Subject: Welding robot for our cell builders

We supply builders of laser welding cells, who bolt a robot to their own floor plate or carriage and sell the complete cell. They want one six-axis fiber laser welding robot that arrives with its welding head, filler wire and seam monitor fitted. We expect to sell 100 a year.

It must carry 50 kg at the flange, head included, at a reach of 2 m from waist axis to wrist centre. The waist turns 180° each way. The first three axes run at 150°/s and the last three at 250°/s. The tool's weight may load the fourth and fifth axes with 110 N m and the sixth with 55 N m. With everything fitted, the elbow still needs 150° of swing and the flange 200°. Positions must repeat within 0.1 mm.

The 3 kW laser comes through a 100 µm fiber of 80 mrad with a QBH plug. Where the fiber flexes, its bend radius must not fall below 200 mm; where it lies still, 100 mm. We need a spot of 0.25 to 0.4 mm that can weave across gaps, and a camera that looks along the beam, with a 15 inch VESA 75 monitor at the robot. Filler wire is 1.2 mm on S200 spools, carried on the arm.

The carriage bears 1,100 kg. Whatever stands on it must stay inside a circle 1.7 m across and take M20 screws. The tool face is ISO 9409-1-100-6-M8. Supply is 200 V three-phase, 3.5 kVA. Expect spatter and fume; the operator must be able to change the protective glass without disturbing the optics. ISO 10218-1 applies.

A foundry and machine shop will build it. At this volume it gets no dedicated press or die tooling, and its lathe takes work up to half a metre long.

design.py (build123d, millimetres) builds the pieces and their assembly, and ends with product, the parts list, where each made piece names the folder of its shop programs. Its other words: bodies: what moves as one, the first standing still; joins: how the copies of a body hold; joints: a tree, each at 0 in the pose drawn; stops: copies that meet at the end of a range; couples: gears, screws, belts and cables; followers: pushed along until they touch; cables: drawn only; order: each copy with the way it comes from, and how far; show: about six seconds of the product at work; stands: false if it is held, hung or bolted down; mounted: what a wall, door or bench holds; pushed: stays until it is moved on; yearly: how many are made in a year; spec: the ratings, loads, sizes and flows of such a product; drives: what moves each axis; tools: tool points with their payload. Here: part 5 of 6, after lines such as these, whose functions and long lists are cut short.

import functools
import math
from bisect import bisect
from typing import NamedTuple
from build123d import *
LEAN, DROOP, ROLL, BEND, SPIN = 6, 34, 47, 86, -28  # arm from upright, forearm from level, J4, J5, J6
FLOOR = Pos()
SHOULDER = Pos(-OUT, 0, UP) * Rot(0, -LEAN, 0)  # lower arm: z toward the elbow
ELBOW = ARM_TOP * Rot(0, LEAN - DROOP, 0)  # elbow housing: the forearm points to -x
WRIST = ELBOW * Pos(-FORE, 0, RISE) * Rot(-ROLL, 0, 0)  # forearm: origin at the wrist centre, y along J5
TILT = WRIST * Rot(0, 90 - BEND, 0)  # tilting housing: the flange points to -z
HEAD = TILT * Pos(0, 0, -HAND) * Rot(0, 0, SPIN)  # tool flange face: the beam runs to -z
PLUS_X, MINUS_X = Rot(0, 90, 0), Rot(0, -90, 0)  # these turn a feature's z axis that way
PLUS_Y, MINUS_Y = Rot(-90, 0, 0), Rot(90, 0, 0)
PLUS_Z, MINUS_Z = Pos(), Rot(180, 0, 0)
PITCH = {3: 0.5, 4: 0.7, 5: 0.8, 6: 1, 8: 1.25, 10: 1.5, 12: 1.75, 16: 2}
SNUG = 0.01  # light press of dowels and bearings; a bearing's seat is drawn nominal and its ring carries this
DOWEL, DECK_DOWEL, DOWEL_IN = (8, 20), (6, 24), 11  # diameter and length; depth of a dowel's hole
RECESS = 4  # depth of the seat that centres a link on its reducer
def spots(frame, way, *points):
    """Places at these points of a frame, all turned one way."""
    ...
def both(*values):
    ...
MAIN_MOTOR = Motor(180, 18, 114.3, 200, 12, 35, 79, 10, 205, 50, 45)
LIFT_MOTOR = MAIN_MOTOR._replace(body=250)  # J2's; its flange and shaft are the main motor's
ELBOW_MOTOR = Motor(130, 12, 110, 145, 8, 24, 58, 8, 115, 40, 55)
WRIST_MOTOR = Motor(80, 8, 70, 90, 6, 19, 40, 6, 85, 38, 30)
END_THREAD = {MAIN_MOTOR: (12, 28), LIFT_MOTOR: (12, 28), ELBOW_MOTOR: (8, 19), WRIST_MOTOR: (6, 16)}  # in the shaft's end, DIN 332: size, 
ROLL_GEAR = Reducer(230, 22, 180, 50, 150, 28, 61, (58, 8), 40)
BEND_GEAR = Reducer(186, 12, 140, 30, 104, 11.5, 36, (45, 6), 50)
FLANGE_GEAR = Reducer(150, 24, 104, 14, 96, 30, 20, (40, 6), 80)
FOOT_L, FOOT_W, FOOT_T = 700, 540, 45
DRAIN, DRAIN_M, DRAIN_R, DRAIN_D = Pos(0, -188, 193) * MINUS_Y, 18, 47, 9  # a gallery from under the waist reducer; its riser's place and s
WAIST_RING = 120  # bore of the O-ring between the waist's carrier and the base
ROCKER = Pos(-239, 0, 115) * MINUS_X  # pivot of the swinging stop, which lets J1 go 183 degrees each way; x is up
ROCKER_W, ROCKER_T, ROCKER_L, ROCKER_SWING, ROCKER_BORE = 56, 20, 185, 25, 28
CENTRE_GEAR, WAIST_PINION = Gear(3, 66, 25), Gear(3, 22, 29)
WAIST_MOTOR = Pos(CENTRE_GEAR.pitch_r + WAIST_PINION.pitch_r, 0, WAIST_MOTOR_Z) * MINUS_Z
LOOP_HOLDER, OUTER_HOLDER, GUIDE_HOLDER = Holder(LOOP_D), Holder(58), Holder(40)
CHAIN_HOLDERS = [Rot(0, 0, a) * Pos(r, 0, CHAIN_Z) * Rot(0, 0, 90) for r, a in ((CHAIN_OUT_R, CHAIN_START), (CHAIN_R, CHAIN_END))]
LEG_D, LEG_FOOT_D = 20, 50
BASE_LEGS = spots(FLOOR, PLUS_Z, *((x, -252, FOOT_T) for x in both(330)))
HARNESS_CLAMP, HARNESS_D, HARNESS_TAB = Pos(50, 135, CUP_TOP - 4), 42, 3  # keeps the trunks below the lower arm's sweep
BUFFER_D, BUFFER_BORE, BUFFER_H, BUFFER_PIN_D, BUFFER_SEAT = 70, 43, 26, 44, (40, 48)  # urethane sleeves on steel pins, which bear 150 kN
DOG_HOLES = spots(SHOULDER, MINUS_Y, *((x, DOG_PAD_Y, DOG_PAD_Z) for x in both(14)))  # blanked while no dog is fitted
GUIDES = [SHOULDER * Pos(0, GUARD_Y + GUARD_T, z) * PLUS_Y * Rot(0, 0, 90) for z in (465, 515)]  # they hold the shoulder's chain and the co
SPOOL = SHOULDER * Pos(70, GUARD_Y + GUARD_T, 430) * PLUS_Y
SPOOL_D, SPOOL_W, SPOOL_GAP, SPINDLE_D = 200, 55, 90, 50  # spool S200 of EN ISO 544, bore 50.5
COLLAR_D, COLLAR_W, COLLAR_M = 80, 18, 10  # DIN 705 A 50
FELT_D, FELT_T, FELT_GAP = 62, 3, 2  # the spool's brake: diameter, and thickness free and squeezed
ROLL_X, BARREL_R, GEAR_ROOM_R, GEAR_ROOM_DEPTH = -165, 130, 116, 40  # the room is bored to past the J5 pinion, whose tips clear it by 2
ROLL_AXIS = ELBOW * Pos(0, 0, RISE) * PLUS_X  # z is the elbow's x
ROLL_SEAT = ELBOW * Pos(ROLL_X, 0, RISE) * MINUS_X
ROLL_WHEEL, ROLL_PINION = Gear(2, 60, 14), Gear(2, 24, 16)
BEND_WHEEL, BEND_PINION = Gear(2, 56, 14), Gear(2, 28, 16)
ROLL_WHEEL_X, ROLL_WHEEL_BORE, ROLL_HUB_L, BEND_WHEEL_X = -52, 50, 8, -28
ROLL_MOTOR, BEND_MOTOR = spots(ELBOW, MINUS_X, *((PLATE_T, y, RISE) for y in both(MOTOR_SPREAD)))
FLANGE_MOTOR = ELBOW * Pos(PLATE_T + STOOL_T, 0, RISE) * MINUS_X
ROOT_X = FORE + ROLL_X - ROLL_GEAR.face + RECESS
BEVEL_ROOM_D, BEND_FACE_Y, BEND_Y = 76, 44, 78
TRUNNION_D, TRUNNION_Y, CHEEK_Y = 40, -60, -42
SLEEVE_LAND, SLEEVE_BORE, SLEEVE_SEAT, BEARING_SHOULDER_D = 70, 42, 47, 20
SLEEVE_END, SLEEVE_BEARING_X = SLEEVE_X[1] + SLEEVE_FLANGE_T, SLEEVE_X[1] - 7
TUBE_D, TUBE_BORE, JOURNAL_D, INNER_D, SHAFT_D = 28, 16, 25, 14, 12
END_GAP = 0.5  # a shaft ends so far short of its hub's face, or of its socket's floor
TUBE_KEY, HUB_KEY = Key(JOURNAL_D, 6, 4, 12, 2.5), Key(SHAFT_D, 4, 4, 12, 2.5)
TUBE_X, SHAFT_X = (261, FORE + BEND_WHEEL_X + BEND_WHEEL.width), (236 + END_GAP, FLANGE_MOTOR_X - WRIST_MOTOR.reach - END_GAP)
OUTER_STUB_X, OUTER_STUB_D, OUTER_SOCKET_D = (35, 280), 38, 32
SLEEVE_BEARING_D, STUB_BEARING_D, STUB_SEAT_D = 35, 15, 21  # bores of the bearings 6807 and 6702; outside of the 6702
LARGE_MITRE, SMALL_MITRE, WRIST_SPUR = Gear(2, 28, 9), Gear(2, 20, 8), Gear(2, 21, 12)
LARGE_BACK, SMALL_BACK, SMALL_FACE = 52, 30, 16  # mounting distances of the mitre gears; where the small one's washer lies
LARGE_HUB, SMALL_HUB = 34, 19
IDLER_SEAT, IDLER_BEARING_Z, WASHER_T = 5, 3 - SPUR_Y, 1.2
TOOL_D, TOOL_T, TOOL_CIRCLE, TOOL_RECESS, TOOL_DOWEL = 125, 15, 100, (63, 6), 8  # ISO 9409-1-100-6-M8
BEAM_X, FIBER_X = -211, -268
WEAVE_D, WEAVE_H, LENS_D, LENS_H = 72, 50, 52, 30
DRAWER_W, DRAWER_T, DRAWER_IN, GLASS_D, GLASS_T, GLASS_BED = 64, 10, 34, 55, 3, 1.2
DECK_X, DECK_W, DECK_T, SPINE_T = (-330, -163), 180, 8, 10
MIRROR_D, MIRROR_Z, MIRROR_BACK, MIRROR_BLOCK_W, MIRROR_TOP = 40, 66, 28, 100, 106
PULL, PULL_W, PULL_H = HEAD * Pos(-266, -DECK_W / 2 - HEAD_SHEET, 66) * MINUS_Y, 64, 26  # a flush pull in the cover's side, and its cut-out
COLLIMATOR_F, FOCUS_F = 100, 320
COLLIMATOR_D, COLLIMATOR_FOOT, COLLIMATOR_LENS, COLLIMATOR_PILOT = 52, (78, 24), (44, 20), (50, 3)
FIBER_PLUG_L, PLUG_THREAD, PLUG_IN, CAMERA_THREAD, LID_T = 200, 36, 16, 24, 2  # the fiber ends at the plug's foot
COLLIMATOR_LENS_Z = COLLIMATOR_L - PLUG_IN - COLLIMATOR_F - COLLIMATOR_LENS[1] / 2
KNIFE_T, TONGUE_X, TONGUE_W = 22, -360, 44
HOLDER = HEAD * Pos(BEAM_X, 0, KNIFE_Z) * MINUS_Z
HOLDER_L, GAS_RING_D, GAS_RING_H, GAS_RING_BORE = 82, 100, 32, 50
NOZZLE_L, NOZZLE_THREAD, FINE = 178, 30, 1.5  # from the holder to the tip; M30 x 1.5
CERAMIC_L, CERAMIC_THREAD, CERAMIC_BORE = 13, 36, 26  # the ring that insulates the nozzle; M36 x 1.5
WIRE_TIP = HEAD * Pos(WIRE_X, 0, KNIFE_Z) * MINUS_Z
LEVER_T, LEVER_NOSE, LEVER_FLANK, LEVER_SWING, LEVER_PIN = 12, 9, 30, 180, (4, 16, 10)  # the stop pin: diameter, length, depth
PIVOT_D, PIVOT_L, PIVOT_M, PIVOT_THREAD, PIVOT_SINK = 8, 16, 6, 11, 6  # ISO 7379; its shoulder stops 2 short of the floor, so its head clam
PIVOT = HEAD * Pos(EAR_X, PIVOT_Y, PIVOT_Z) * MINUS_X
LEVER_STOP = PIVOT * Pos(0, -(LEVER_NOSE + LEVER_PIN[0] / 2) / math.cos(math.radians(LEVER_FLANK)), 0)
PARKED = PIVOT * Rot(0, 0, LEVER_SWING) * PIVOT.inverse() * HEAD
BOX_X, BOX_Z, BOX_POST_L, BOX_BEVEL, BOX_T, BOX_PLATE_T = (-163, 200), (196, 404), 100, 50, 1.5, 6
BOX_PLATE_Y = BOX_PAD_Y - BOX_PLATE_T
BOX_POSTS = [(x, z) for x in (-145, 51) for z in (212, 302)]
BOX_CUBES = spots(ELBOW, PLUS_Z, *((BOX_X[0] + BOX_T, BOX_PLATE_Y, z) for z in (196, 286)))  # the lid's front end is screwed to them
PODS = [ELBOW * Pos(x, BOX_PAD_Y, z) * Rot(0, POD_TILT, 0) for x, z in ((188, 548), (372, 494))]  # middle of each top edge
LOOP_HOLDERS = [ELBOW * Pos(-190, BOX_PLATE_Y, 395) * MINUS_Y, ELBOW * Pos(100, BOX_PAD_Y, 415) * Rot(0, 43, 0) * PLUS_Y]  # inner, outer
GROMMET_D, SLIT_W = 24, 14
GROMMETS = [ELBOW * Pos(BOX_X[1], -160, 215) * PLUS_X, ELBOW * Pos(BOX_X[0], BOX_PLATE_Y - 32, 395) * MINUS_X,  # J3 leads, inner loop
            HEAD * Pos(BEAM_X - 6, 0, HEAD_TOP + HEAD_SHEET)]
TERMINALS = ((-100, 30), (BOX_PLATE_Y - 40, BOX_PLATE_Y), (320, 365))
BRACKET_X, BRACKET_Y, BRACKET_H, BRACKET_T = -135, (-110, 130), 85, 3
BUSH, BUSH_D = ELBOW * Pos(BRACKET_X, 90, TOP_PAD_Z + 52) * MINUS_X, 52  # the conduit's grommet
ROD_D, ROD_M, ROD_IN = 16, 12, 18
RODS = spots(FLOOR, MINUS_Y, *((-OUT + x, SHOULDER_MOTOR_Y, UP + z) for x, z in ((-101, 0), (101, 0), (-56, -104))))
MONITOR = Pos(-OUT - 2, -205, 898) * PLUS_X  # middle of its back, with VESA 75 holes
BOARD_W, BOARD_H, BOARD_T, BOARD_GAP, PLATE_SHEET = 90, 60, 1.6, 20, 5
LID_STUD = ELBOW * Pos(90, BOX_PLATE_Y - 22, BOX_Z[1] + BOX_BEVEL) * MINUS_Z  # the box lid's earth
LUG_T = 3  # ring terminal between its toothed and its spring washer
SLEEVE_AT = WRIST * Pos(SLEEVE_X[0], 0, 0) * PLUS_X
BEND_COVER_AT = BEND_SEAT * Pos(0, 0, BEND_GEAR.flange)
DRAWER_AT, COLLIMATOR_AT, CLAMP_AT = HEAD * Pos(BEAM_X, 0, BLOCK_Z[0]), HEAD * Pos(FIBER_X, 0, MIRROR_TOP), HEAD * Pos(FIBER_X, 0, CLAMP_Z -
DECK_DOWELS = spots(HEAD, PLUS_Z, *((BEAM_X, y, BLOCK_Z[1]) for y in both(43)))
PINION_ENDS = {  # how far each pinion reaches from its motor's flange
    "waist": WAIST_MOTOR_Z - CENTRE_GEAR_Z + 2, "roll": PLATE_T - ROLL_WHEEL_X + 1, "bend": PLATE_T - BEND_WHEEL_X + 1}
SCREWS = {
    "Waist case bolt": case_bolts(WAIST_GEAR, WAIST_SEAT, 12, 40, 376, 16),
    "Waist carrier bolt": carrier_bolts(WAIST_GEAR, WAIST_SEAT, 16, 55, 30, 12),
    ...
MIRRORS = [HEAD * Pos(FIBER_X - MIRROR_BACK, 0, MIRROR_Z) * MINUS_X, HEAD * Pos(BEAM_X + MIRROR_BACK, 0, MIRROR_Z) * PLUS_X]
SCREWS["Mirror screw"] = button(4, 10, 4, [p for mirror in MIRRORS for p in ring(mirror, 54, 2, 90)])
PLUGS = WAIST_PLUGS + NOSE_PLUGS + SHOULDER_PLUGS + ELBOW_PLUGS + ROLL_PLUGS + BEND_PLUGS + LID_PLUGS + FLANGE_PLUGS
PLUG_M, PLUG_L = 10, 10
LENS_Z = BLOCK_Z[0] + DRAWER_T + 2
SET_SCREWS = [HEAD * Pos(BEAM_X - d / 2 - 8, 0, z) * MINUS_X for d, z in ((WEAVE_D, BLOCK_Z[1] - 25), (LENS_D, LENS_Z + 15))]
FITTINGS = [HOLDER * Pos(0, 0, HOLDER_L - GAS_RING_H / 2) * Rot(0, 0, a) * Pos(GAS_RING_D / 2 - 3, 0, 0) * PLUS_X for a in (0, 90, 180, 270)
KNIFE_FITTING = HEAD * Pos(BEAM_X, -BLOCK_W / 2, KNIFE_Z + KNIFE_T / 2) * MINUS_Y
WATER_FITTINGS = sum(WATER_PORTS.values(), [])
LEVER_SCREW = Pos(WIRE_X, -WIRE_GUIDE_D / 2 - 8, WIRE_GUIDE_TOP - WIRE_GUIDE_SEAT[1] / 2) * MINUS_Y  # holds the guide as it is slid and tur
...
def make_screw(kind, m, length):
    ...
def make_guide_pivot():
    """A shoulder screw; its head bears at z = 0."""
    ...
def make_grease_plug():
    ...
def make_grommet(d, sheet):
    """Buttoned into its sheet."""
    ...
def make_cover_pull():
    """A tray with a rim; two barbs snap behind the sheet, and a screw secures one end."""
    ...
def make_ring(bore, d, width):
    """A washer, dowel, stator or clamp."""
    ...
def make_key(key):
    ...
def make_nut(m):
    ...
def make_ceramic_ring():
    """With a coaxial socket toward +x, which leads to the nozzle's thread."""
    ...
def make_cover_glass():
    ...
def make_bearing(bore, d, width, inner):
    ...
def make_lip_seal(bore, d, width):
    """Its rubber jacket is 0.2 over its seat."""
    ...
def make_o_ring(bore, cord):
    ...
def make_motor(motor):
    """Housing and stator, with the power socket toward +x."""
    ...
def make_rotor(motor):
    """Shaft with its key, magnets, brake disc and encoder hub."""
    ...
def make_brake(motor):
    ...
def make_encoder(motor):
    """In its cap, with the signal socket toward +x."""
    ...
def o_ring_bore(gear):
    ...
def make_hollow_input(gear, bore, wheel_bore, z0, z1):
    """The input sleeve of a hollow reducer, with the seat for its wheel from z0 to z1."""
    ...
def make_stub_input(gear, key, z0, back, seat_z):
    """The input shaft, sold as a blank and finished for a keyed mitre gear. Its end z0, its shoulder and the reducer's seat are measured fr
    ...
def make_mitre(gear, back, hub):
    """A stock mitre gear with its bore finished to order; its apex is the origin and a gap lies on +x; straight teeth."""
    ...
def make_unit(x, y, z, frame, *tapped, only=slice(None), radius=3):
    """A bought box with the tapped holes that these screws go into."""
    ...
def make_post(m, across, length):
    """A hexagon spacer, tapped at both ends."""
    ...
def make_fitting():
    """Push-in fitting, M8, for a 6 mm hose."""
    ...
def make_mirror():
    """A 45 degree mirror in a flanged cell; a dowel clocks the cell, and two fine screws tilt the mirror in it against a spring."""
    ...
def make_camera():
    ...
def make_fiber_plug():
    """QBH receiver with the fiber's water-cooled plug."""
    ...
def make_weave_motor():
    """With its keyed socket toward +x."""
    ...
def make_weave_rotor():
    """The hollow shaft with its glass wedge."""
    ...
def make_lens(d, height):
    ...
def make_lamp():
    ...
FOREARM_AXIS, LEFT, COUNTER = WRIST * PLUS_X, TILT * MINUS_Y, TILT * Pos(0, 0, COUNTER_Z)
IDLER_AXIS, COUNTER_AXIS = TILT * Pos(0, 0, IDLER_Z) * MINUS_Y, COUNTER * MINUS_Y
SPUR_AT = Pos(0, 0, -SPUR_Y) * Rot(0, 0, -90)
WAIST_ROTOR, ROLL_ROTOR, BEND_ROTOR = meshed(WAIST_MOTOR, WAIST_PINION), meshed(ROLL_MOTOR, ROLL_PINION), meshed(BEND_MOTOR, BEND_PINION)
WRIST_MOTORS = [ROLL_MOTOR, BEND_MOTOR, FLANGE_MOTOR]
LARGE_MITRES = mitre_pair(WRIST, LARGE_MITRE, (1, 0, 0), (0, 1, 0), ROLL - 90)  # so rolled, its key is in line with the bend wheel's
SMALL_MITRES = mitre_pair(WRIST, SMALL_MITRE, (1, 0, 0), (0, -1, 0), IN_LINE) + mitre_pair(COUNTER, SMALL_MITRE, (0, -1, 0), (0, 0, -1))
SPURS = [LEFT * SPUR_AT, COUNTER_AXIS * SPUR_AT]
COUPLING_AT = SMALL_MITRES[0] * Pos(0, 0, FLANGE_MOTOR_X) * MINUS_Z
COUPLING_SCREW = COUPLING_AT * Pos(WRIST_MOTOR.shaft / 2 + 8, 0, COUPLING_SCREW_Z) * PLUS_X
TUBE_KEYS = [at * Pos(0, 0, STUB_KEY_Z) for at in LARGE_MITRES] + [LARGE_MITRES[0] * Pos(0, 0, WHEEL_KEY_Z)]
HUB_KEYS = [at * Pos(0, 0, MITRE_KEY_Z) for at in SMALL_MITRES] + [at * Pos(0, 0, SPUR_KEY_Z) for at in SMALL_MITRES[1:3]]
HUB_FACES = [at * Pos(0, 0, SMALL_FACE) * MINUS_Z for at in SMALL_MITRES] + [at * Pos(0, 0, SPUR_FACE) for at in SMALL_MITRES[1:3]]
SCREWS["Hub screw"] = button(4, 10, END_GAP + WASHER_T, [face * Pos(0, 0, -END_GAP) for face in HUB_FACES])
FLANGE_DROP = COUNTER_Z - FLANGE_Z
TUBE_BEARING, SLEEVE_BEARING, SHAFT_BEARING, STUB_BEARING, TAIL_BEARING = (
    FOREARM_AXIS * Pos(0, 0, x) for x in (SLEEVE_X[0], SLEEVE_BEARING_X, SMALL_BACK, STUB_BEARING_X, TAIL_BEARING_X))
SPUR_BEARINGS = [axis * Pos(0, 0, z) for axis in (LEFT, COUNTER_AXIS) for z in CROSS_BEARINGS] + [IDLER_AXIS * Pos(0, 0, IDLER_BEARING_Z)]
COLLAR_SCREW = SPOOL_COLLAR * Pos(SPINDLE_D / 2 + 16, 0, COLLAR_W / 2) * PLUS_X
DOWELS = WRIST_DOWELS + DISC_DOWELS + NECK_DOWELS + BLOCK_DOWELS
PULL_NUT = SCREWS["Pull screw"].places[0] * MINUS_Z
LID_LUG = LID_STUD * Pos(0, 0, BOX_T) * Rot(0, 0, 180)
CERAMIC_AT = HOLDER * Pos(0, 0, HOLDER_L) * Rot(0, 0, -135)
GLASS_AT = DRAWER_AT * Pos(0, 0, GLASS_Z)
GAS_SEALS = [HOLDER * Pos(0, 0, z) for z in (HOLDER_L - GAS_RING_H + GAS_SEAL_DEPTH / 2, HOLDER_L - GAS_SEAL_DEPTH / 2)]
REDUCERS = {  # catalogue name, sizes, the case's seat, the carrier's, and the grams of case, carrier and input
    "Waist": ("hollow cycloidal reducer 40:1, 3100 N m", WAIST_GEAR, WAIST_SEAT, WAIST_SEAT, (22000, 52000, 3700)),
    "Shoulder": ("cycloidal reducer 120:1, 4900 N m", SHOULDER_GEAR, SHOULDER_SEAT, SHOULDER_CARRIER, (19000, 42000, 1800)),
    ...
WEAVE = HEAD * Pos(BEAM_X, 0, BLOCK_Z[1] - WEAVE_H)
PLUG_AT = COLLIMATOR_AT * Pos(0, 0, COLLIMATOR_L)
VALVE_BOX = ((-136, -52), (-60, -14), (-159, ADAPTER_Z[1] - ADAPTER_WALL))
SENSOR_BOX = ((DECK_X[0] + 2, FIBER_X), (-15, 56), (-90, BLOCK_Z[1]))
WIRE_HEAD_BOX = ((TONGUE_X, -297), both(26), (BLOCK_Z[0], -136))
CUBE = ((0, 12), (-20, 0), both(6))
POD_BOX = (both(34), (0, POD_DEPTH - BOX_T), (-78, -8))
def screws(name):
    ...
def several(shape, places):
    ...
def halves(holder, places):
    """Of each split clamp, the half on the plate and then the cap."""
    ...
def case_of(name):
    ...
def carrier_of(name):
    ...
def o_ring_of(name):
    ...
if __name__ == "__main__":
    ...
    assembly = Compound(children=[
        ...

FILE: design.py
        ROLL_SEAT * make_hollow_input(ROLL_GEAR, 36, ROLL_WHEEL_BORE, ROLL_X - ROLL_WHEEL_X - ROLL_WHEEL.width, ROLL_X - ROLL_WHEEL_X),  # Roll input-1
        o_ring_of("Roll"),  # Roll O-ring-1
        ROLL_AXIS * Pos(0, 0, ROLL_WHEEL_X) * make_roll_wheel(),  # Roll wheel-1
        ROLL_ROTOR * make_roll_pinion(),  # Roll pinion-1
        ROLL_AXIS * Pos(0, 0, BEND_WHEEL_X) * make_bend_wheel(),  # Bend wheel-1
        BEND_ROTOR * make_bend_pinion(),  # Bend pinion-1
        *several(make_small_end_cap(), [ROLL_MOTOR * Pos(0, 0, PINION_ENDS["roll"]), BEND_MOTOR * Pos(0, 0, PINION_ENDS["bend"])]),  # Small end cap
        ROLL_AXIS * make_motor_plate(),  # Motor plate-1
        FLANGE_MOTOR * make_motor_stool(),  # Motor stool-1
        COUPLING_AT * make_coupling(),  # Coupling-1
        *several(make_motor(WRIST_MOTOR), WRIST_MOTORS),  # Wrist motor
        *several(make_rotor(WRIST_MOTOR), [ROLL_ROTOR, BEND_ROTOR, COUPLING_AT * Rot(0, 0, 90)]),  # Wrist rotor
        *several(make_brake(WRIST_MOTOR), WRIST_MOTORS),  # Wrist brake
        *several(make_encoder(WRIST_MOTOR), WRIST_MOTORS),  # Wrist encoder
        # elbow box
        ELBOW * make_box_plate(),  # Box plate-1
        ELBOW * make_box_lid(),  # Box lid-1
        LID_STUD * make_ring(0, 5 + SNUG, 12),  # Earth stud-1
        LID_LUG * Pos(0, 0, LUG_T) * make_nut(5),  # Earth nut-1
        *several(make_unit(*CUBE, BOX_CUBES[0], "Cube screw", "Box end screw", only=slice(1), radius=0), BOX_CUBES),  # Mounting cube
        *several(make_grommet(GROMMET_D, BOX_T), GROMMETS),  # Grommet
        *several(make_post(6, 13, BOX_POST_L), spots(ELBOW, MINUS_Y, *((x, BOX_PLATE_Y, z) for x, z in BOX_POSTS))),  # Box post
        *several(make_pod(), PODS),  # Pod
        PODS[0] * make_unit(*POD_BOX, PODS[0], "Pod unit screw", "Pod screw", only=slice(2)),  # Wire feeder-1
        PODS[1] * make_unit(*POD_BOX, PODS[1], "Pod unit screw", "Pod screw", only=slice(2, 4)),  # Gas valve block-1
        *halves(LOOP_HOLDER, LOOP_HOLDERS[:1] + CHAIN_HOLDERS),  # Loop holder
        *halves(OUTER_HOLDER, LOOP_HOLDERS[1:]),  # Outer holder
        *halves(GUIDE_HOLDER, GUIDES),  # Guide holder
        ELBOW * make_unit(*TERMINALS, ELBOW, "Terminal screw"),  # Terminal block-1
        ELBOW * make_loop_bracket(),  # Loop bracket-1
        BUSH * make_grommet(BUSH_D, BRACKET_T),  # Conduit grommet-1
        # forearm
        WRIST * make_forearm(),  # Forearm-1
        FOREARM_AXIS * Pos(0, 0, ROOT_X - RECESS - 8) * make_lip_seal(TUBE_D, 40, 7),  # Forearm seal-1
        WRIST * make_strip(),  # Strip-1
        LARGE_MITRES[0] * make_tube_shaft(),  # Tube shaft-1
        TAIL_BEARING * make_bearing(JOURNAL_D, 37, 7, True),  # Tail bearing inner ring-1
        TAIL_BEARING * make_bearing(JOURNAL_D, 37, 7, False),  # Tail bearing outer ring-1
        SMALL_MITRES[0] * make_inner_shaft(),  # Inner shaft-1
        FOREARM_AXIS * Pos(0, 0, TUBE_X[1]) * make_lip_seal(INNER_D, 30, 7),  # Shaft seal-1
        *several(make_ring(0, DOWEL[0] + SNUG, DOWEL[1]), [place * Pos(0, 0, -DOWEL[1] / 2) for place in DOWELS]),  # Dowel
        # wrist
        WRIST * make_wrist_body(),  # Wrist body-1
        WRIST * make_shield(),  # Shield-1
        SLEEVE_AT * make_bearing_sleeve(),  # Bearing sleeve-1
        LARGE_MITRES[0] * make_outer_stub(),  # Outer stub-1
        TUBE_BEARING * make_bearing(JOURNAL_D, SLEEVE_SEAT, 12, True),  # Tube bearing inner ring-1
        TUBE_BEARING * make_bearing(JOURNAL_D, SLEEVE_SEAT, 12, False),  # Tube bearing outer ring-1
        SLEEVE_BEARING * make_bearing(SLEEVE_BEARING_D, SLEEVE_SEAT, 7, True),  # Sleeve bearing inner ring-1
        SLEEVE_BEARING * make_bearing(SLEEVE_BEARING_D, SLEEVE_SEAT, 7, False),  # Sleeve bearing outer ring-1
        FOREARM_AXIS * Pos(0, 0, SLEEVE_END) * MINUS_Z * make_lip_seal(OUTER_SOCKET_D, SLEEVE_SEAT, 7),  # Wrist seal-1
        SMALL_MITRES[0] * make_inner_stub(),  # Inner stub-1
        SHAFT_BEARING * make_bearing(SHAFT_D, 21, 5, True),  # Shaft bearing inner ring-1
        SHAFT_BEARING * make_bearing(SHAFT_D, 21, 5, False),  # Shaft bearing outer ring-1
        STUB_BEARING * make_bearing(STUB_BEARING_D, 21, 4, True),  # Stub bearing inner ring-1
        STUB_BEARING * make_bearing(STUB_BEARING_D, 21, 4, False),  # Stub bearing outer ring-1
        *several(make_mitre(LARGE_MITRE, LARGE_BACK, LARGE_HUB), LARGE_MITRES),  # Large mitre gear
        *several(make_mitre(SMALL_MITRE, SMALL_BACK, SMALL_HUB), SMALL_MITRES),  # Small mitre gear
        *several(make_cross_shaft(), SMALL_MITRES[1:3]),  # Cross shaft
        *several(make_wrist_spur(), SPURS),  # Wrist spur gear
        *several(make_key(TUBE_KEY), TUBE_KEYS),  # Tube key
        *several(make_key(HUB_KEY), HUB_KEYS),  # Hub key
        *several(make_ring(4.3, 15, WASHER_T), HUB_FACES),  # Hub washer
        IDLER_AXIS * SPUR_AT * make_idler(),  # Idler-1
        IDLER_AXIS * make_idler_pin(),  # Idler pin-1
        IDLER_AXIS * Pos(0, 0, IDLER_BEARING_Z + 6) * make_ring(5.3, 15, WASHER_T),  # Idler washer-1
        *several(make_bearing(SHAFT_D, 24, 6, True), SPUR_BEARINGS),  # Spur bearing inner ring
        *several(make_bearing(SHAFT_D, 24, 6, False), SPUR_BEARINGS),  # Spur bearing outer ring
        LEFT * Pos(0, 0, -CHEEK_Y) * make_bearing(TRUNNION_D, 52, 7, True),  # Cheek bearing inner ring-1
        LEFT * Pos(0, 0, -CHEEK_Y) * make_bearing(TRUNNION_D, 52, 7, False),  # Cheek bearing outer ring-1
        TILT * make_tilt_housing(),  # Tilt housing-1
        TILT * make_gear_case(),  # Gear case-1
        TILT * make_gear_lid(),  # Gear lid-1
        BEND_COVER_AT * make_bend_cover(),  # Bend cover-1
        case_of("Bend"),  # Bend case-1
        carrier_of("Bend"),  # Bend carrier-1
        LARGE_MITRES[1] * make_stub_input(BEND_GEAR, TUBE_KEY, OUTER_STUB_X[0], LARGE_BACK, BEND_Y),  # Bend input-1
        o_ring_of("Bend"),  # Bend O-ring-1
        case_of("Flange"),  # Flange case-1
        carrier_of("Flange"),  # Flange carrier-1
        SMALL_MITRES[3] * make_stub_input(FLANGE_GEAR, HUB_KEY, SMALL_FACE + END_GAP, SMALL_BACK, FLANGE_DROP),  # Flange input-1
        o_ring_of("Flange"),  # Flange O-ring-1
        HEAD * make_tool_flange(),  # Tool flange-1
        # welding head
        HEAD * Pos(0, TOOL_CIRCLE / 2, -10) * make_ring(0, TOOL_DOWEL + SNUG, 18),  # Tool dowel-1
        HEAD * make_head_disc(),  # Head disc-1
        HEAD * make_head_neck(),  # Head neck-1
        HEAD * make_head_adapter(),  # Head adapter-1
        HEAD * make_adapter_lid(),  # Adapter lid-1
        HEAD * make_unit(*VALVE_BOX, HEAD, "Valve screw"),  # Air valve-1
        HEAD * make_lamp(),  # Seam lamp-1
        HEAD * make_focus_block(),  # Focus block-1
        WEAVE * make_weave_motor(),  # Weave motor-1
        WEAVE * make_weave_rotor(),  # Weave rotor-1
        HEAD * Pos(BEAM_X, 0, LENS_Z) * make_lens(LENS_D, LENS_H),  # Focusing lens-1
        DRAWER_AT * make_drawer(),  # Drawer-1
        GLASS_AT * make_cover_glass(),  # Cover glass-1
        GLASS_AT * Pos(0, 0, GLASS_T) * make_glass_ring(),  # Glass ring-1
        GLASS_AT * Pos(0, 0, -GLASS_BED / 2) * make_o_ring(51, 1.5),  # Glass O-ring-1
        HEAD * make_air_knife(),  # Air knife-1
        HOLDER * make_nozzle_holder(),  # Nozzle holder-1
        HOLDER * make_gas_ring(),  # Gas ring-1
        CERAMIC_AT * make_ceramic_ring(),  # Ceramic ring-1

        *several(make_o_ring(GAS_RING_BORE, 2), GAS_SEALS),  # Gas O-ring
        HOLDER * Pos(0, 0, HOLDER_L) * make_nozzle(),  # Nozzle-1
        *several(make_fitting(), FITTINGS + [KNIFE_FITTING] + WATER_FITTINGS),  # Fitting
        HEAD * make_unit(*WIRE_HEAD_BOX, HEAD, "Wire head screw", radius=8),  # Wire head-1
        WIRE_TIP * make_wire_tip(),  # Wire tip-1
        PARKED * make_guide_lever(),  # Guide lever-1
        PARKED * make_wire_guide(),  # Wire guide-1
        PIVOT * Pos(0, 0, LEVER_T) * make_guide_pivot(),  # Guide pivot-1
        LEVER_STOP * Pos(0, 0, -LEVER_PIN[2]) * make_ring(0, LEVER_PIN[0] + SNUG, LEVER_PIN[1]),  # Guide stop-1
        HEAD * make_deck(),  # Deck-1
        *several(make_ring(0, DECK_DOWEL[0] + SNUG, DECK_DOWEL[1]), [place * Pos(0, 0, -DECK_T) for place in DECK_DOWELS]),  # Deck dowel
        HEAD * make_unit(*SENSOR_BOX, HEAD, "Sensor screw"),  # Height sensor-1
        HEAD * make_spine(),  # Spine-1
        HEAD * make_mirror_block(),  # Mirror block-1
        *several(make_mirror(), MIRRORS),  # Mirror
        COLLIMATOR_AT * make_collimator(),  # Collimator-1
        COLLIMATOR_AT * Pos(0, 0, COLLIMATOR_LENS_Z) * make_lens(*COLLIMATOR_LENS),  # Collimating lens-1
        COLLIMATOR_AT * make_lens_spacer(),  # Lens spacer-1
        HEAD * Pos(BEAM_X, 0, MIRROR_TOP) * make_camera(),  # Camera-1
        PLUG_AT * make_fiber_plug(),  # Fiber plug-1
        HEAD * make_clamp_stay(),  # Clamp stay-1
        CLAMP_AT * make_conduit_clamp(),  # Conduit clamp-1
        CLAMP_AT * make_clamp_cap(),  # Clamp cap-1
        PULL * make_cover_pull(),  # Cover pull-1
        PULL_NUT * make_nut(4),  # Pull nut-1
        HEAD * make_head_cover(),  # Head cover-1
        HEAD * make_head_hood(),  # Head hood-1
        # screws
        *several(make_grease_plug(), PLUGS),  # Grease plug
        *several(make_screw("ISO4026", 5, 8), SET_SCREWS + [COUPLING_SCREW, PARKED * LEVER_SCREW]),  # Set screw
        COLLAR_SCREW * make_screw("ISO4026", COLLAR_M, 16),  # Collar screw-1
        *several(make_screw("ISO4026", 8, 10), DOG_HOLES),  # Blanking screw
        *screws("Waist case bolt"),  # Waist case bolt
        *screws("Waist carrier bolt"),  # Waist carrier bolt
        *screws("Waist motor bolt"),  # Waist motor bolt
        *screws("Waist pinion screw"),  # Waist pinion screw
        *screws("Shoulder case bolt"),  # Shoulder case bolt
        *screws("Shoulder carrier bolt"),  # Shoulder carrier bolt
        *screws("Shoulder motor bolt"),  # Shoulder motor bolt
        *screws("Drum bracket screw"),  # Drum bracket screw
        *screws("Ledge screw"),  # Ledge screw
        *screws("Tray screw"),  # Tray screw
        *screws("Harness clamp bolt"),  # Harness clamp bolt
        *screws("Elbow case bolt"),  # Elbow case bolt
        *screws("Elbow carrier bolt"),  # Elbow carrier bolt
        *screws("Elbow motor bolt"),  # Elbow motor bolt
        *screws("Roll case bolt"),  # Roll case bolt
        *screws("Roll carrier bolt"),  # Roll carrier bolt
        *screws("Motor plate screw"),  # Motor plate screw
        *screws("Wrist motor bolt"),  # Wrist motor bolt
        *screws("Stool bolt"),  # Stool bolt
        *screws("Roll pinion screw"),  # Roll pinion screw
        *screws("Bend pinion screw"),  # Bend pinion screw
        *screws("Wrist bolt"),  # Wrist bolt
        *screws("Sleeve screw"),  # Sleeve screw
        *screws("Bend carrier bolt"),  # Bend carrier bolt
        *screws("Bend case bolt"),  # Bend case bolt
        *screws("Flange case bolt"),  # Flange case bolt
        *screws("Flange carrier bolt"),  # Flange carrier bolt
        *screws("Gear case bolt"),  # Gear case bolt
        *screws("Gear lid screw"),  # Gear lid screw
        *screws("Idler screw"),  # Idler screw
        *screws("Hub screw"),  # Hub screw
        *screws("Strip screw"),  # Strip screw
        *screws("Shield screw"),  # Shield screw
        *screws("Tool bolt"),  # Tool bolt
        *screws("Neck bolt"),  # Neck bolt
        *screws("Adapter bolt"),  # Adapter bolt
        *screws("Block bolt"),  # Block bolt
        *screws("Adapter lid screw"),  # Adapter lid screw
        *screws("Valve screw"),  # Valve screw
        *screws("Lamp screw"),  # Lamp screw
        *screws("Mirror block bolt"),  # Mirror block bolt
        *screws("Collimator screw"),  # Collimator screw
        *screws("Spine screw"),  # Spine screw
        *screws("Sensor screw"),  # Sensor screw
        *screws("Knife bolt"),  # Knife bolt
        *screws("Holder screw"),  # Holder screw
        *screws("Drawer screw"),  # Drawer screw
        *screws("Wire head screw"),  # Wire head screw
        *screws("Hood screw"),  # Hood screw
        *screws("Stay bolt"),  # Stay bolt
        *screws("Clamp screw"),  # Clamp screw
        *screws("Clamp cap screw"),  # Clamp cap screw
        *screws("Box plate bolt"),  # Box plate bolt
        *screws("Box post screw"),  # Box post screw
        *screws("Box lid screw"),  # Box lid screw
        *screws("Cube screw"),  # Cube screw
        *screws("Box end screw"),  # Box end screw
        *screws("Pod unit screw"),  # Pod unit screw
        *screws("Pod screw"),  # Pod screw
        *screws("Loop holder screw"),  # Loop holder screw
        *screws("Outer holder screw"),  # Outer holder screw
        *screws("Guide screw"),  # Guide screw
        *screws("Terminal screw"),  # Terminal screw
        *screws("Bracket bolt"),  # Bracket bolt
        *screws("Guard bolt"),  # Guard bolt
        *screws("Spindle screw"),  # Spindle screw
        *screws("Rod screw"),  # Rod screw
        *screws("Shoulder cover screw"),  # Shoulder cover screw
        *screws("Stand screw"),  # Stand screw
        *screws("Monitor screw"),  # Monitor screw
        *screws("Connector plate screw"),  # Connector plate screw
        *screws("Socket screw"),  # Socket screw
        *screws("Earth screw"),  # Earth screw
        *screws("Hatch screw"),  # Hatch screw
        *screws("Board post screw"),  # Board post screw
        *screws("Board screw"),  # Board screw
        *screws("Mirror screw"),  # Mirror screw
        *screws("Head cover screw"),  # Head cover screw
        *screws("Pull screw"),  # Pull screw
    ])

# ================================================================ product
RED, WHITE, BLACK, BRIGHT = "#d9261c paint", "#eceae4 paint", "#17171a paint", "aluminium"
IRON, CAST, BILLET, SHEET, STAINLESS = "ductile iron", "aluminium A356", "aluminium 6061-T6", "steel DC01", "stainless steel 304"
STEEL, ALLOY_STEEL, GEAR_STEEL = "steel C45", "alloy steel 42CrMo4", "case-hardening steel 16MnCr5"
LIGHT_SHEET = "aluminium 5052-H32"
MADE = [
    (IRON, RED, ["Base", "Turret", "Lower arm", "Elbow housing"]),
    (CAST, RED, ["Forearm", "Wrist body", "Tilt housing"]),
    (BILLET, RED, ["Motor plate", "Motor stool", "Gear case", "Gear lid", "Bend cover"]),
    (BILLET, BRIGHT, ["Head neck", "Head adapter", "Focus block", "Drawer", "Air knife", "Nozzle holder", "Gas ring", "Deck", "Spine",
                      "Mirror block", "Collimator", "Lens spacer", "Clamp stay", "Guide lever"]),
    (BILLET, BLACK, ["Head disc", "Conduit clamp", "Clamp cap"]),
    (SHEET, RED, ["Box lid", "Pod", "Loop bracket", "Shoulder cover", "Cover end", "Battery hatch", "Drum wall", "Tray wall"]),
    ("mild steel S235", RED, ["Connector plate", "Cable guard", "Box plate", "Monitor stand", "Stand plate", "Drum bracket", "Drum ledge", "Tray floor"]),
    (LIGHT_SHEET, WHITE, ["Head cover", "Head hood"]),
    (STAINLESS, "stainless steel", ["Strip", "Shield", "Adapter lid", "Wire guide"]),
    ("structural steel S355", RED, ["Stop rocker"]),
    (ALLOY_STEEL, "blackened steel", ["Buffer pin", "Rocker pin"]),
    (ALLOY_STEEL, "steel", ["Tube shaft", "Inner shaft", "Outer stub", "Inner stub"]),
    (STEEL, "blackened steel", ["Guard tube", "Spindle", "Cover rod", "Tray leg"]),
    (STEEL, "steel", ["Tool flange", "Bearing sleeve", "Coupling", "Idler pin", "Cross shaft", "Large end cap", "Small end cap"]),
    ("PTFE", "white plastic", ["Glass ring"]),
    (GEAR_STEEL, "steel", ["Centre gear", "Waist pinion", "Roll wheel", "Roll pinion", "Bend wheel", "Bend pinion", "Wrist spur gear", "Idler"]),
    ("copper", "#dcc4a4 metal", ["Nozzle", "Wire tip"]),
    ("FR4", "green", ["Battery board"]),
]
pieces = {name: {"folder": name.lower().replace(" ", "_"), "material": material, "finish": finish} for material, finish, names in MADE for name in names}


def xyz(frame, *point):
    return [round(v, 3) for v in (frame * Pos(*point)).position]


def way(frame, *direction):
    return [round(v, 6) for v in (Location((0, 0, 0), frame.orientation) * Pos(*direction or (0, 0, 1))).position]


def thread(d, depth, place=Pos(), pitch=None, male=False):
    """From its place along -z."""
    return {"male": male, "d": d, "pitch": pitch or PITCH[d], "from": xyz(place), "to": xyz(place, 0, 0, -depth)}


def taps(frame, *names, only=slice(None)):
    return [thread(SCREWS[n].m, SCREWS[n].thread, place) for n in names for place in within(frame, SCREWS[n].places[only])]


def buy(name, what, finish, grams=None, material=None, threads=None):
    entries = {"bought": what, "finish": finish, "grams": grams, "material": material, "threads": threads}
    pieces[name] = {key: value for key, value in entries.items() if value}


for name, s in SCREWS.items():
    buy(name, f"{s.kind} M{s.m}x{s.length}", "blackened steel" if s.kind == "ISO4762" else "stainless steel")
for size, motor, what, grams in (
        ("Main", MAIN_MOTOR, "AC servo motor 200 V 6 kW, 38.2 N m, 95 N m peak, 3000 rpm", (17300, 6700, 3400, 700)),
        ("Shoulder", LIFT_MOTOR, "AC servo motor 200 V 7.5 kW, 47.7 N m, 119 N m peak, 3000 rpm", (20600, 8200, 3400, 700)),
        ("Elbow", ELBOW_MOTOR, "AC servo motor 200 V 2 kW, 9.5 N m, 28 N m peak, 4000 rpm", (6000, 2200, 1800, 500)),
        ("Wrist", WRIST_MOTOR, "AC servo motor 200 V 0.75 kW, 2.39 N m, 8.4 N m peak, 6000 rpm", (1700, 650, 650, 200))):
    for part, mass in zip(("motor", "rotor", "brake", "encoder"), grams):
        end = [thread(*END_THREAD[motor], Pos(0, 0, motor.reach))] if part == "rotor" else None
        buy(f"{size} {part}", f"{what}, with 24 V brake and absolute encoder", "steel" if end else BLACK, mass, threads=end)
for name, (what, gear, _, place, grams) in REDUCERS.items():
    buy(f"{name} case", what, {"Waist": BLACK, "Elbow": BLACK, "Flange": "steel"}.get(name, RED), grams[0])
    buy(f"{name} carrier", what, "blackened steel", grams[1], threads=None if gear in (ROLL_GEAR, BEND_GEAR) else taps(place, f"{name} carrier bolt"))
    end = [thread(4, 10, Pos(0, 0, SMALL_FACE + END_GAP) * MINUS_Z)] if gear is FLANGE_GEAR else None
    buy(f"{name} input", what, "steel", grams[2], threads=end)
    buy(f"{name} O-ring", f"ORING {o_ring_bore(gear)}x2", "black rubber", material="rubber NBR")
for name, number in (("Shaft", "BEARING 6801"), ("Tube", "BEARING 6005"), ("Tail", "BEARING 6805"), ("Spur", "BEARING 6901"),
                     ("Cheek", "ball bearing 6808 2RS, 40 x 52 x 7"), ("Sleeve", "ball bearing 6807, 35 x 47 x 7"), ("Stub", "ball bearing 6702 2RS, 15 x 21 x 4")):
    for part in ("inner", "outer"):
        buy(f"{name} bearing {part} ring", number, "steel")
for name, m, length in (("Board post", 3, BOARD_GAP), ("Box post", 6, BOX_POST_L)):
    buy(name, f"hexagon spacer M{m} x {length:g}", "zinc steel", threads=[thread(m, 3 * m, end) for end in (Pos(0, 0, length), MINUS_Z)])
for name, key in (("Tube key", TUBE_KEY), ("Hub key", HUB_KEY)):
    buy(name, f"parallel key DIN 6885 A {key.width} x {key.height} x {key.length}", "steel")
buy("Spool collar", f"set collar DIN 705 A {SPINDLE_D}", "blackened steel",
    threads=[thread(COLLAR_M, (COLLAR_D - SPINDLE_D) / 2, Pos(COLLAR_D / 2, 0, COLLAR_W / 2) * PLUS_X)])
buy("Drain plug", f"taper plug DIN 906 M{DRAIN_M} x {FINE}", "zinc steel", threads=[thread(DRAIN_M, 10, pitch=FINE, male=True)])
buy("Grease plug", f"hexagon socket screw plug M{PLUG_M} with sealing collar", "zinc steel", threads=[thread(PLUG_M, PLUG_L, male=True)])
buy("Grommet", f"rubber grommet {GROMMET_D}", "black rubber", material="rubber EPDM")
buy("Conduit grommet", f"rubber grommet {BUSH_D}", "black rubber", material="rubber EPDM")
buy("Cover pull", f"snap-in flush pull {PULL_W} x {PULL_H}", "#d8d4c8 plastic", material="ABS")
buy("Set screw", "ISO4026 M5x8", "blackened steel")
buy("Collar screw", f"ISO4026 M{COLLAR_M}x16", "blackened steel")
buy("Blanking screw", "ISO4026 M8x10", "zinc steel")
buy("Pull nut", "ISO4032 M4", "zinc steel")
buy("Clinch nut", "CLINCH M5", "zinc steel")
buy("Earth lug", "ring terminal M5 with toothed and spring washer", "zinc steel", 4)
buy("Earth stud", "STUD M5x12", "zinc steel")
buy("Earth nut", "ISO4032 M5", "zinc steel")
buy("Main socket", "keyed modular industrial socket, size 16 B with two levers, 600 V, three contacts of 100 A and a brake module", "grey paint", 420)
buy("Socket", "keyed modular industrial socket, size 16 B with two levers, 600 V 40 A", "grey paint", 340)
buy("Air inlet", "bulkhead union Rc 3/8, M20 x 1.5", "brass", threads=[thread(20, 18, pitch=FINE, male=True)])
buy("User socket", "keyed panel socket, 24 poles, M20 x 1.5", "nickel", threads=[thread(20, 18, pitch=FINE, male=True)])
buy("Lock nut", "lock nut M20 x 1.5", "nickel", threads=[thread(20, 5, pitch=FINE)])
buy("Waist seal", "lip seal 65 x 85 x 10", "black rubber", material="rubber NBR")
buy("Forearm seal", "lip seal 28 x 40 x 7", "black rubber", material="rubber NBR")
buy("Wrist seal", "lip seal 32 x 47 x 7", "black rubber", material="rubber NBR")
buy("Shaft seal", "lip seal 14 x 30 x 7", "black rubber", material="rubber NBR")
buy("Carrier O-ring", f"ORING {WAIST_RING}x2", "black rubber", material="rubber NBR")
buy("Gas O-ring", f"ORING {GAS_RING_BORE}x2", "black rubber", material="rubber FKM")
buy("Glass O-ring", "ORING 51x1.5", "black rubber", material="rubber FKM")
buy("Idler washer", "washer ISO 7093 5.3 x 15", "zinc steel")
buy("Hub washer", "washer 4.3 x 15", "zinc steel")
buy("Felt washer", f"felt washer {SPINDLE_D} x {FELT_D} x {FELT_T}", "grey fabric", material="felt")
buy("Buffer", f"urethane sleeve {BUFFER_BORE} x {BUFFER_D} x {BUFFER_H}, 92 Shore A", "black plastic", material="TPU")
buy("Monitor", "15 inch monitor 24 V 20 W, VESA 75", "#241c1c plastic", 3200, threads=taps(MONITOR, "Monitor screw"))
buy("Screen", "15 inch monitor 24 V 20 W, VESA 75", "#6f8a7c plastic", 400)
buy("Wire spool", "spool S200 of 1.2 mm filler wire, 5 kg", "stainless steel", 5200)
buy("Wire feeder", "wire drive 24 V 40 W", BLACK, 1400, threads=taps(PODS[0], "Pod unit screw", "Pod screw", only=slice(2)))
buy("Gas valve block", "solenoid valve block 24 V 8 W with flow switches", BLACK, 1100, threads=taps(PODS[1], "Pod unit screw", "Pod screw", only=slice(2, 4)))
buy("Terminal block", "plug-in terminal block, 600 V 57 A, keyed", "grey plastic", 320, threads=taps(ELBOW, "Terminal screw"))
for name, holder in (("Loop holder", LOOP_HOLDER), ("Outer holder", OUTER_HOLDER), ("Guide holder", GUIDE_HOLDER)):
    buy(name, f"half of a split clamp for {holder.d} conduit", "black plastic", material="PP")
buy("Leg foot", f"machine foot {LEG_FOOT_D} x {FOOT_T}, tapped M{ROD_M}", "zinc steel", threads=[thread(ROD_M, ROD_IN + 2)])
buy("Harness clamp", f"lined pipe clip DIN 3016, {HARNESS_D}", "zinc steel", 45)
buy("Mounting cube", "mounting block M4, 12 x 12 x 20", "zinc steel", threads=taps(BOX_CUBES[0], "Cube screw", "Box end screw", only=slice(1)))
# The mitre gears are stock gears with hardened teeth, which their supplier shortens, bores and keyseats to order; listed as bought
buy("Large mitre gear", "hardened mitre gear m2, 28 teeth", "steel")
buy("Small mitre gear", "hardened mitre gear m2, 20 teeth", "steel")
buy("Tool dowel", f"ISO2338 {TOOL_DOWEL}x18", "steel")
buy("Dowel", "ISO2338 {}x{}".format(*DOWEL), "steel")
buy("Guide stop", "ISO2338 {}x{}".format(*LEVER_PIN), "steel")
buy("Guide pivot", f"shoulder screw ISO 7379 {PIVOT_D} x {PIVOT_L}, M{PIVOT_M}", "blackened steel", threads=[thread(PIVOT_M, PIVOT_THREAD, Pos(0, 0, -PIVOT_L), male=True)])
buy("Deck dowel", "ISO2338 {}x{}".format(*DECK_DOWEL), "steel")
buy("Air valve", "solenoid valve 24 V 4 W", "#3a3430 paint", 420, threads=taps(HEAD, "Valve screw"))
buy("Seam lamp", "seam lamp 24 V 10 W", BRIGHT, 220)
buy("Weave motor", "hollow-shaft motor 24 V 30 W with glass wedge", BLACK, 560)
buy("Weave rotor", "hollow-shaft motor 24 V 30 W with glass wedge", "steel", 220)
buy("Focusing lens", f"mounted fused silica lens {LENS_D}, f {FOCUS_F}", "clear", 110, "glass")
buy("Collimating lens", f"mounted fused silica lens {COLLIMATOR_LENS[0]}, f {COLLIMATOR_F}", "clear", 60, "glass")
buy("Cover glass", "fused silica window 55 x 3", "clear", 16, "glass")
buy("Mirror", "45 degree dichroic mirror 40 in a flanged tilt mount", BLACK, 140)
buy("Camera", "seam camera 24 V 3 W with lens, M24 x 1.5", BLACK, 190, threads=[thread(CAMERA_THREAD, 10, pitch=FINE, male=True)])
buy("Fiber plug", "QBH receiver with water-cooled plug of a 100 um fiber, 3 kW", "stainless steel", 950, threads=[thread(PLUG_THREAD, PLUG_IN, pitch=FINE, male=True)])
buy("Ceramic ring", "alumina nozzle ring with coaxial socket, M36 x 1.5 to M30 x 1.5", "#f0ece4 plastic", 110,
    threads=[thread(CERAMIC_THREAD, 10, pitch=FINE, male=True), thread(NOZZLE_THREAD, CERAMIC_L - 2, Pos(0, 0, CERAMIC_L), FINE)])
buy("Fitting", "push-in fitting M8, 6 mm", "nickel", 14, threads=[thread(8, 7, male=True)])
buy("Wire head", "wire push drive 24 V 20 W", "stainless steel", 620, threads=taps(HEAD, "Wire head screw"))
buy("Height sensor", "nozzle height sensor amplifier 24 V 3 W", "#5c5450 paint", 380, threads=taps(HEAD, "Sensor screw"))
pieces["Turret"]["threads"] = [thread(ROD_M, ROD_IN + 2, rod) for rod in RODS]
pieces["Base"]["threads"] = [thread(ROD_M, ROD_IN + 2, leg) for leg in BASE_LEGS]
for name in ("Cover rod", "Tray leg"):
    pieces[name]["threads"] = [thread(ROD_M, ROD_IN - 3, Pos(0, 0, -3), male=True)]
pieces["Nozzle holder"]["threads"] = [thread(CERAMIC_THREAD, 12.8, Pos(0, 0, HOLDER_L - 0.2), FINE)]
pieces["Nozzle"]["threads"] = [thread(NOZZLE_THREAD, 7, Pos(0, 0, CERAMIC_L - 3), FINE, male=True)]
pieces["Air knife"]["threads"] = [thread(10, KNIFE_T, HEAD.inverse() * WIRE_TIP), thread(PIVOT_M, PIVOT_THREAD, HEAD.inverse() * PIVOT * Pos(0, 0, -PIVOT_SINK))]
pieces["Wire tip"]["threads"] = [thread(10, 11, Pos(0, 0, -3), male=True)]


def ones(*names):
    """Copies by name: the first, unless a number is given; of a set of screws, all."""
    out = []
    for name in names:
        out += some(name, range(1, len(SCREWS[name].places) + 1)) if name in SCREWS else [name if name[-1].isdigit() else f"{name}-1"]
    return out


def some(name, numbers):
    return [f"{name}-{k}" for k in numbers]


def housing(size, k=1):
    return [f"{size} {part}-{k}" for part in ("motor", "brake", "encoder")]


def bearing(name, k=1):
    return [f"{name} bearing {part} ring-{k}" for part in ("inner", "outer")]


def rings(name, part, *numbers):
    return some(f"{name} bearing {part} ring", numbers)


def hubs(*numbers):
    return [copy for name in ("Hub key", "Hub washer", "Hub screw") for copy in some(name, numbers)]


def holder_of(k):
    """Both halves of a split clamp for the loop or the chain, and its screws."""
    return some("Loop holder", (2 * k - 1, 2 * k)) + some("Loop holder screw", (2 * k - 1, 2 * k))


def clip(k):
    return [f"Harness clamp-{k}", f"Harness clamp bolt-{k}"]


def earths(*numbers):
    return some("Earth lug", numbers) + some("Earth screw", numbers)


bodies = {
    "base": ones("Base"),
    "waist stop": ones("Stop rocker"),
    "turret": ones("Turret", "Waist case", "Waist O-ring", "Waist seal", "Waist case bolt", "Waist motor bolt", "Shoulder case", "Shoulder O-ring",
                   "Shoulder case bolt", "Shoulder motor bolt", "Buffer-1", "Buffer-2", "Cover end", "Shoulder cover", "Monitor stand", "Monitor",
                   "Screen", "Rod screw", "Shoulder cover screw", "Stand plate", "Stand screw", "Monitor screw", "Buffer pin-1", "Buffer pin-2", "Drum ledge",
                   "Drum wall", "Drum bracket screw", "Ledge screw") + some("Drum bracket", (1, 2, 3)) + holder_of(3) + clip(1)
    + earths(4) + housing("Main") + housing("Shoulder") + some("Cover rod", (1, 2, 3)) + some("Clinch nut", range(1, 6)) + some("Grease plug", (1, 3, 4)),
    "waist input": ones("Waist input", "Centre gear"),
    "waist rotor": ones("Main rotor-1", "Waist pinion", "Large end cap", "Waist pinion screw"),
    "shoulder rotor": ones("Shoulder rotor", "Shoulder input"),
    "lower arm": ones("Lower arm", "Shoulder carrier", "Shoulder carrier bolt", "Elbow carrier", "Elbow carrier bolt", "Cable guard",
                      "Guard bolt", "Spindle", "Spindle screw", "Felt washer", "Spool collar", "Collar screw", "Guide screw")
    + some("Guide holder", (1, 2, 3, 4)) + some("Blanking screw", (1, 2)) + clip(2) + earths(5),
    "spool": ones("Wire spool"),
    "elbow": ones("Elbow housing", "Elbow case", "Elbow O-ring", "Elbow case bolt", "Elbow motor bolt", "Roll case", "Roll O-ring", "Roll case bolt",
                  "Motor plate", "Motor plate screw", "Motor stool", "Wrist motor bolt", "Stool bolt", "Box plate", "Box plate bolt", "Box lid", "Box post screw",
                  "Box lid screw", "Pod-1", "Pod-2", "Wire feeder", "Gas valve block", "Pod unit screw", "Pod screw", "Outer holder-1", "Outer holder-2", "Outer holder screw",
                  "Terminal block", "Terminal screw", "Loop bracket", "Bracket bolt", "Grommet-1", "Grommet-2", "Conduit grommet", "Mounting cube-1",
                  "Mounting cube-2", "Cube screw", "Box end screw", "Earth stud", "Earth lug-7", "Earth nut")
    + earths(3, 6) + holder_of(1) + clip(3)
    + housing("Elbow") + housing("Wrist", 1) + housing("Wrist", 2) + housing("Wrist", 3) + some("Box post", (1, 2, 3, 4)) + some("Grease plug", (5, 6, 7, 8)),
    "elbow rotor": ones("Elbow rotor", "Elbow input"),
    "roll input": ones("Roll input", "Roll wheel") + rings("Tail", "outer", 1),
    "roll rotor": ones("Wrist rotor-1", "Roll pinion", "Small end cap-1", "Roll pinion screw"),
    "bend rotor": ones("Wrist rotor-2", "Bend pinion", "Small end cap-2", "Bend pinion screw"),
    "forearm": ones("Forearm", "Roll carrier", "Roll carrier bolt", "Forearm seal", "Strip", "Strip screw", "Wrist body", "Wrist bolt", "Shield", "Shield screw",
                    "Bearing sleeve", "Sleeve screw", "Wrist seal", "Bend carrier", "Bend carrier bolt", "Dowel-1", "Grease plug-2")
    + rings("Tube", "outer", 1) + rings("Sleeve", "outer", 1) + rings("Spur", "outer", 1, 2) + rings("Cheek", "inner", 1),
    "tube shaft": ones("Tube shaft", "Bend wheel", "Shaft seal", "Outer stub", "Large mitre gear-1", "Tube key-1", "Tube key-3")
    + rings("Tube", "inner", 1) + rings("Sleeve", "inner", 1) + rings("Tail", "inner", 1) + rings("Shaft", "outer", 1) + rings("Stub", "outer", 1),
    "bend input": ones("Bend input", "Large mitre gear-2", "Tube key-2"),
    "inner shaft": ones("Inner shaft", "Wrist rotor-3", "Coupling", "Set screw-3", "Inner stub", "Small mitre gear-1")
    + hubs(1) + rings("Shaft", "inner", 1) + rings("Stub", "inner", 1),
    "cross shaft": ones("Cross shaft-1", "Small mitre gear-2", "Wrist spur gear-1") + hubs(2, 5) + rings("Spur", "inner", 1, 2),
    "hand": ones("Tilt housing", "Bend case", "Bend O-ring", "Bend cover", "Bend case bolt", "Grease plug-9", "Gear case", "Gear lid", "Gear case bolt",
                 "Gear lid screw", "Grease plug-10", "Idler pin", "Idler washer", "Idler screw", "Flange case", "Flange O-ring", "Flange case bolt")
    + some("Grease plug", (11, 12)) + rings("Spur", "outer", 3, 4) + rings("Spur", "inner", 5) + rings("Cheek", "outer", 1),
    "idler": ones("Idler") + rings("Spur", "outer", 5),
    "countershaft": ones("Cross shaft-2", "Small mitre gear-3", "Wrist spur gear-2") + hubs(3, 6) + rings("Spur", "inner", 3, 4),
    "flange input": ones("Flange input", "Small mitre gear-4") + hubs(4),
    "head": ones("Tool flange", "Flange carrier", "Flange carrier bolt", "Tool dowel", "Head disc", "Tool bolt", "Head neck", "Neck bolt", "Head adapter",
                 "Adapter bolt", "Adapter lid", "Adapter lid screw", "Air valve", "Valve screw", "Seam lamp", "Lamp screw", "Focus block", "Block bolt",
                 "Weave motor", "Focusing lens", "Set screw-1", "Set screw-2", "Drawer", "Cover glass", "Drawer screw", "Air knife", "Knife bolt",
                 "Nozzle holder", "Holder screw", "Gas ring", "Nozzle", "Wire head", "Wire head screw", "Wire tip", "Deck", "Height sensor", "Sensor screw",
                 "Spine", "Spine screw", "Mirror block", "Mirror block bolt", "Mirror-1", "Mirror-2", "Mirror screw", "Collimator", "Collimating lens",
                 "Collimator screw", "Camera", "Fiber plug", "Conduit clamp", "Head cover", "Head cover screw", "Head hood", "Hood screw",
                 "Grommet-3", "Glass O-ring", "Gas O-ring-1", "Gas O-ring-2", "Glass ring", "Lens spacer", "Ceramic ring", "Deck dowel-1", "Deck dowel-2",
                 "Clamp stay", "Stay bolt", "Clamp screw", "Clamp cap", "Clamp cap screw", "Cover pull", "Pull screw", "Pull nut", "Guide pivot", "Guide stop")
    + some("Fitting", range(1, 14)) + some("Dowel", range(2, 8)),
    "wire guide": ones("Guide lever", "Wire guide", "Set screw-4"),
    "weave rotor": ones("Weave rotor"),
}
PRESSED = {  # the centre gear and the roll wheel go on warm, all else cold
    "Base": ["Guard tube", "Rocker pin"],
    "Turret": ["Waist seal", "Buffer pin-1", "Buffer pin-2"],
    "Buffer pin-1": ["Buffer-1"],
    "Buffer pin-2": ["Buffer-2"],
    "Cover end": some("Clinch nut", range(1, 6)),
    "Box lid": ["Earth stud"],
    "Waist input": ["Centre gear"],
    "Roll input": ["Roll wheel"],
    "Roll wheel": rings("Tail", "outer", 1),
    "Forearm": ["Forearm seal", "Dowel-1"],
    "Tube shaft": ["Bend wheel", *rings("Tail", "inner", 1)],
    "Bend wheel": ["Shaft seal"],
    "Outer stub": ["Large mitre gear-1", *rings("Tube", "inner", 1), *rings("Sleeve", "inner", 1), *rings("Stub", "outer", 1)],
    "Bearing sleeve": ["Wrist seal", *rings("Tube", "outer", 1), *rings("Sleeve", "outer", 1)],
    "Large mitre gear-1": rings("Shaft", "outer", 1),
    "Inner stub": rings("Shaft", "inner", 1) + rings("Stub", "inner", 1),
    "Bend input": ["Large mitre gear-2"],
    "Wrist body": rings("Spur", "outer", 1, 2) + rings("Cheek", "inner", 1),
    "Cross shaft-1": rings("Spur", "inner", 1, 2),
    "Cross shaft-2": rings("Spur", "inner", 3, 4),
    "Gear case": rings("Spur", "outer", 3, 4) + rings("Cheek", "outer", 1),
    "Idler pin": rings("Spur", "inner", 5),
    "Idler": rings("Spur", "outer", 5),
    "Tool flange": ["Tool dowel"],
    "Head neck": some("Dowel", (2, 3, 4, 5)),
    "Head adapter": some("Dowel", (6, 7)),
    "Focus block": some("Deck dowel", (1, 2)),
    "Air knife": ["Guide stop"],
}
# Left out of the list: retaining compound in the outer rings' seats, and liquid gasket under motors, motor plate, wrist flange and wrist lids
joins = [[*ones(part, seat_of), "press"] for seat_of, parts in PRESSED.items() for part in parts]
joins += [[grommet, sheet, "snap"] for grommet, sheet in zip(some("Grommet", (1, 2, 3)), ones("Box lid", "Box lid", "Head hood"))]
joins += [["Conduit grommet-1", "Loop bracket-1", "snap"], ["Cover pull-1", "Head cover-1", "snap"]]
joins += [["Drum wall-1", "Drum ledge-1", "weld"], ["Tray wall-1", "Tray floor-1", "weld"]]


def hinge(name, on, moves, place, span=None):
    return {"name": name, "type": "hinge", "on": on, "moves": moves or name, "at": xyz(place), "axis": way(place), **({"range": span} if span else {})}


# Ranges from the zero pose (arm upright, forearm level, flange ahead): J1 180 each way, J2 +135 / -90, J3 +235 / -158, J4 and J6 360, J5 125.
# They are the bare arm's. The controller's zones keep head, boxes and monitor apart: from the pose as drawn, J3 runs alone from -40 to +150 and J6 from -95 to +150.
# They also keep the arm above the chain's tray. The trunks clear the arm through all of J3; the process conduit, which passes in front of it, from -75 to +215.
ELBOW_NOW = LEAN - DROOP

joints = [
    hinge("J1 waist", "base", "turret", FLOOR, both(180)),
    hinge("J2 shoulder", "turret", "lower arm", SHOULDER * MINUS_Y, [-90 - LEAN, 135 - LEAN]),
    hinge("J3 elbow", "lower arm", "elbow", ELBOW * PLUS_Y, [-158 - ELBOW_NOW, 235 - ELBOW_NOW]),
    hinge("J4 roll", "elbow", "forearm", ROLL_SEAT, [-360 - ROLL, 360 - ROLL]),
    hinge("J5 bend", "forearm", "hand", WRIST * MINUS_Y, [-125 - BEND, 125 - BEND]),
    hinge("J6 flange", "hand", "head", HEAD, [-360 - SPIN, 360 - SPIN]),
    *(hinge(name, on, None, place) for name, on, place in (
        ("waist input", "turret", FLOOR), ("waist rotor", "turret", WAIST_MOTOR * MINUS_Z), ("shoulder rotor", "turret", SHOULDER * MINUS_Y),
        ("elbow rotor", "elbow", ELBOW * PLUS_Y), ("roll input", "elbow", ROLL_SEAT), ("roll rotor", "elbow", ROLL_MOTOR),
        ("bend input", "forearm", WRIST * PLUS_Y), ("tube shaft", "forearm", FOREARM_AXIS), ("bend rotor", "elbow", BEND_MOTOR * MINUS_Z),
        ("flange input", "hand", COUNTER * MINUS_Z), ("countershaft", "hand", COUNTER_AXIS), ("idler", "hand", IDLER_AXIS),
        ("cross shaft", "forearm", LEFT), ("inner shaft", "forearm", FOREARM_AXIS), ("weave rotor", "head", WEAVE))),
    {**hinge("spool", "lower arm", None, SPOOL), "holds_by": ones("Felt washer", "Wire spool")},
    hinge("waist stop", "base", None, ROCKER, [0, 2 * ROCKER_SWING]),
    {**hinge("wire guide", "head", None, PIVOT, [0, LEVER_SWING]), "holds_by": ones("Guide lever", "Air knife")},
]


def reduced(follows, drive, name, output="carrier"):
    return {"follows": follows, "drive": drive, "ratio": -REDUCERS[name][1].ratio, "between": ones(f"{name} input", f"{name} {output}"), "unit": True}


def geared(follows, drive, small, large, ratio=1):
    return {"follows": follows, "drive": drive, "ratio": -ratio, "between": ones(small, large)}


WAIST_STAGE, ROLL_STAGE, BEND_STAGE = (a.teeth / b.teeth for a, b in ((CENTRE_GEAR, WAIST_PINION), (ROLL_WHEEL, ROLL_PINION), (BEND_WHEEL, BEND_PINION)))
# The wrist is a differential: the J5 motor also turns with J4, and the J6 motor with J4 and J5. A couple and "with" name one joint each
couples = [
    reduced("waist input", "J1 waist", "Waist"), geared("waist rotor", "waist input", "Waist pinion", "Centre gear", WAIST_STAGE),
    reduced("shoulder rotor", "J2 shoulder", "Shoulder"),
    reduced("elbow rotor", "J3 elbow", "Elbow"),
    reduced("roll input", "J4 roll", "Roll"), geared("roll rotor", "roll input", "Roll pinion", "Roll wheel", ROLL_STAGE),
    reduced("bend input", "J5 bend", "Bend", "case"), geared("tube shaft", "bend input", "Large mitre gear-1", "Large mitre gear-2"),
    geared("bend rotor", "tube shaft", "Bend pinion", "Bend wheel", BEND_STAGE),
    reduced("flange input", "J6 flange", "Flange"), geared("countershaft", "flange input", "Small mitre gear-3", "Small mitre gear-4"),
    geared("idler", "countershaft", "Idler", "Wrist spur gear-2"), geared("cross shaft", "idler", "Wrist spur gear-1", "Idler"),
    geared("inner shaft", "cross shaft", "Small mitre gear-1", "Small mitre gear-2"),
]
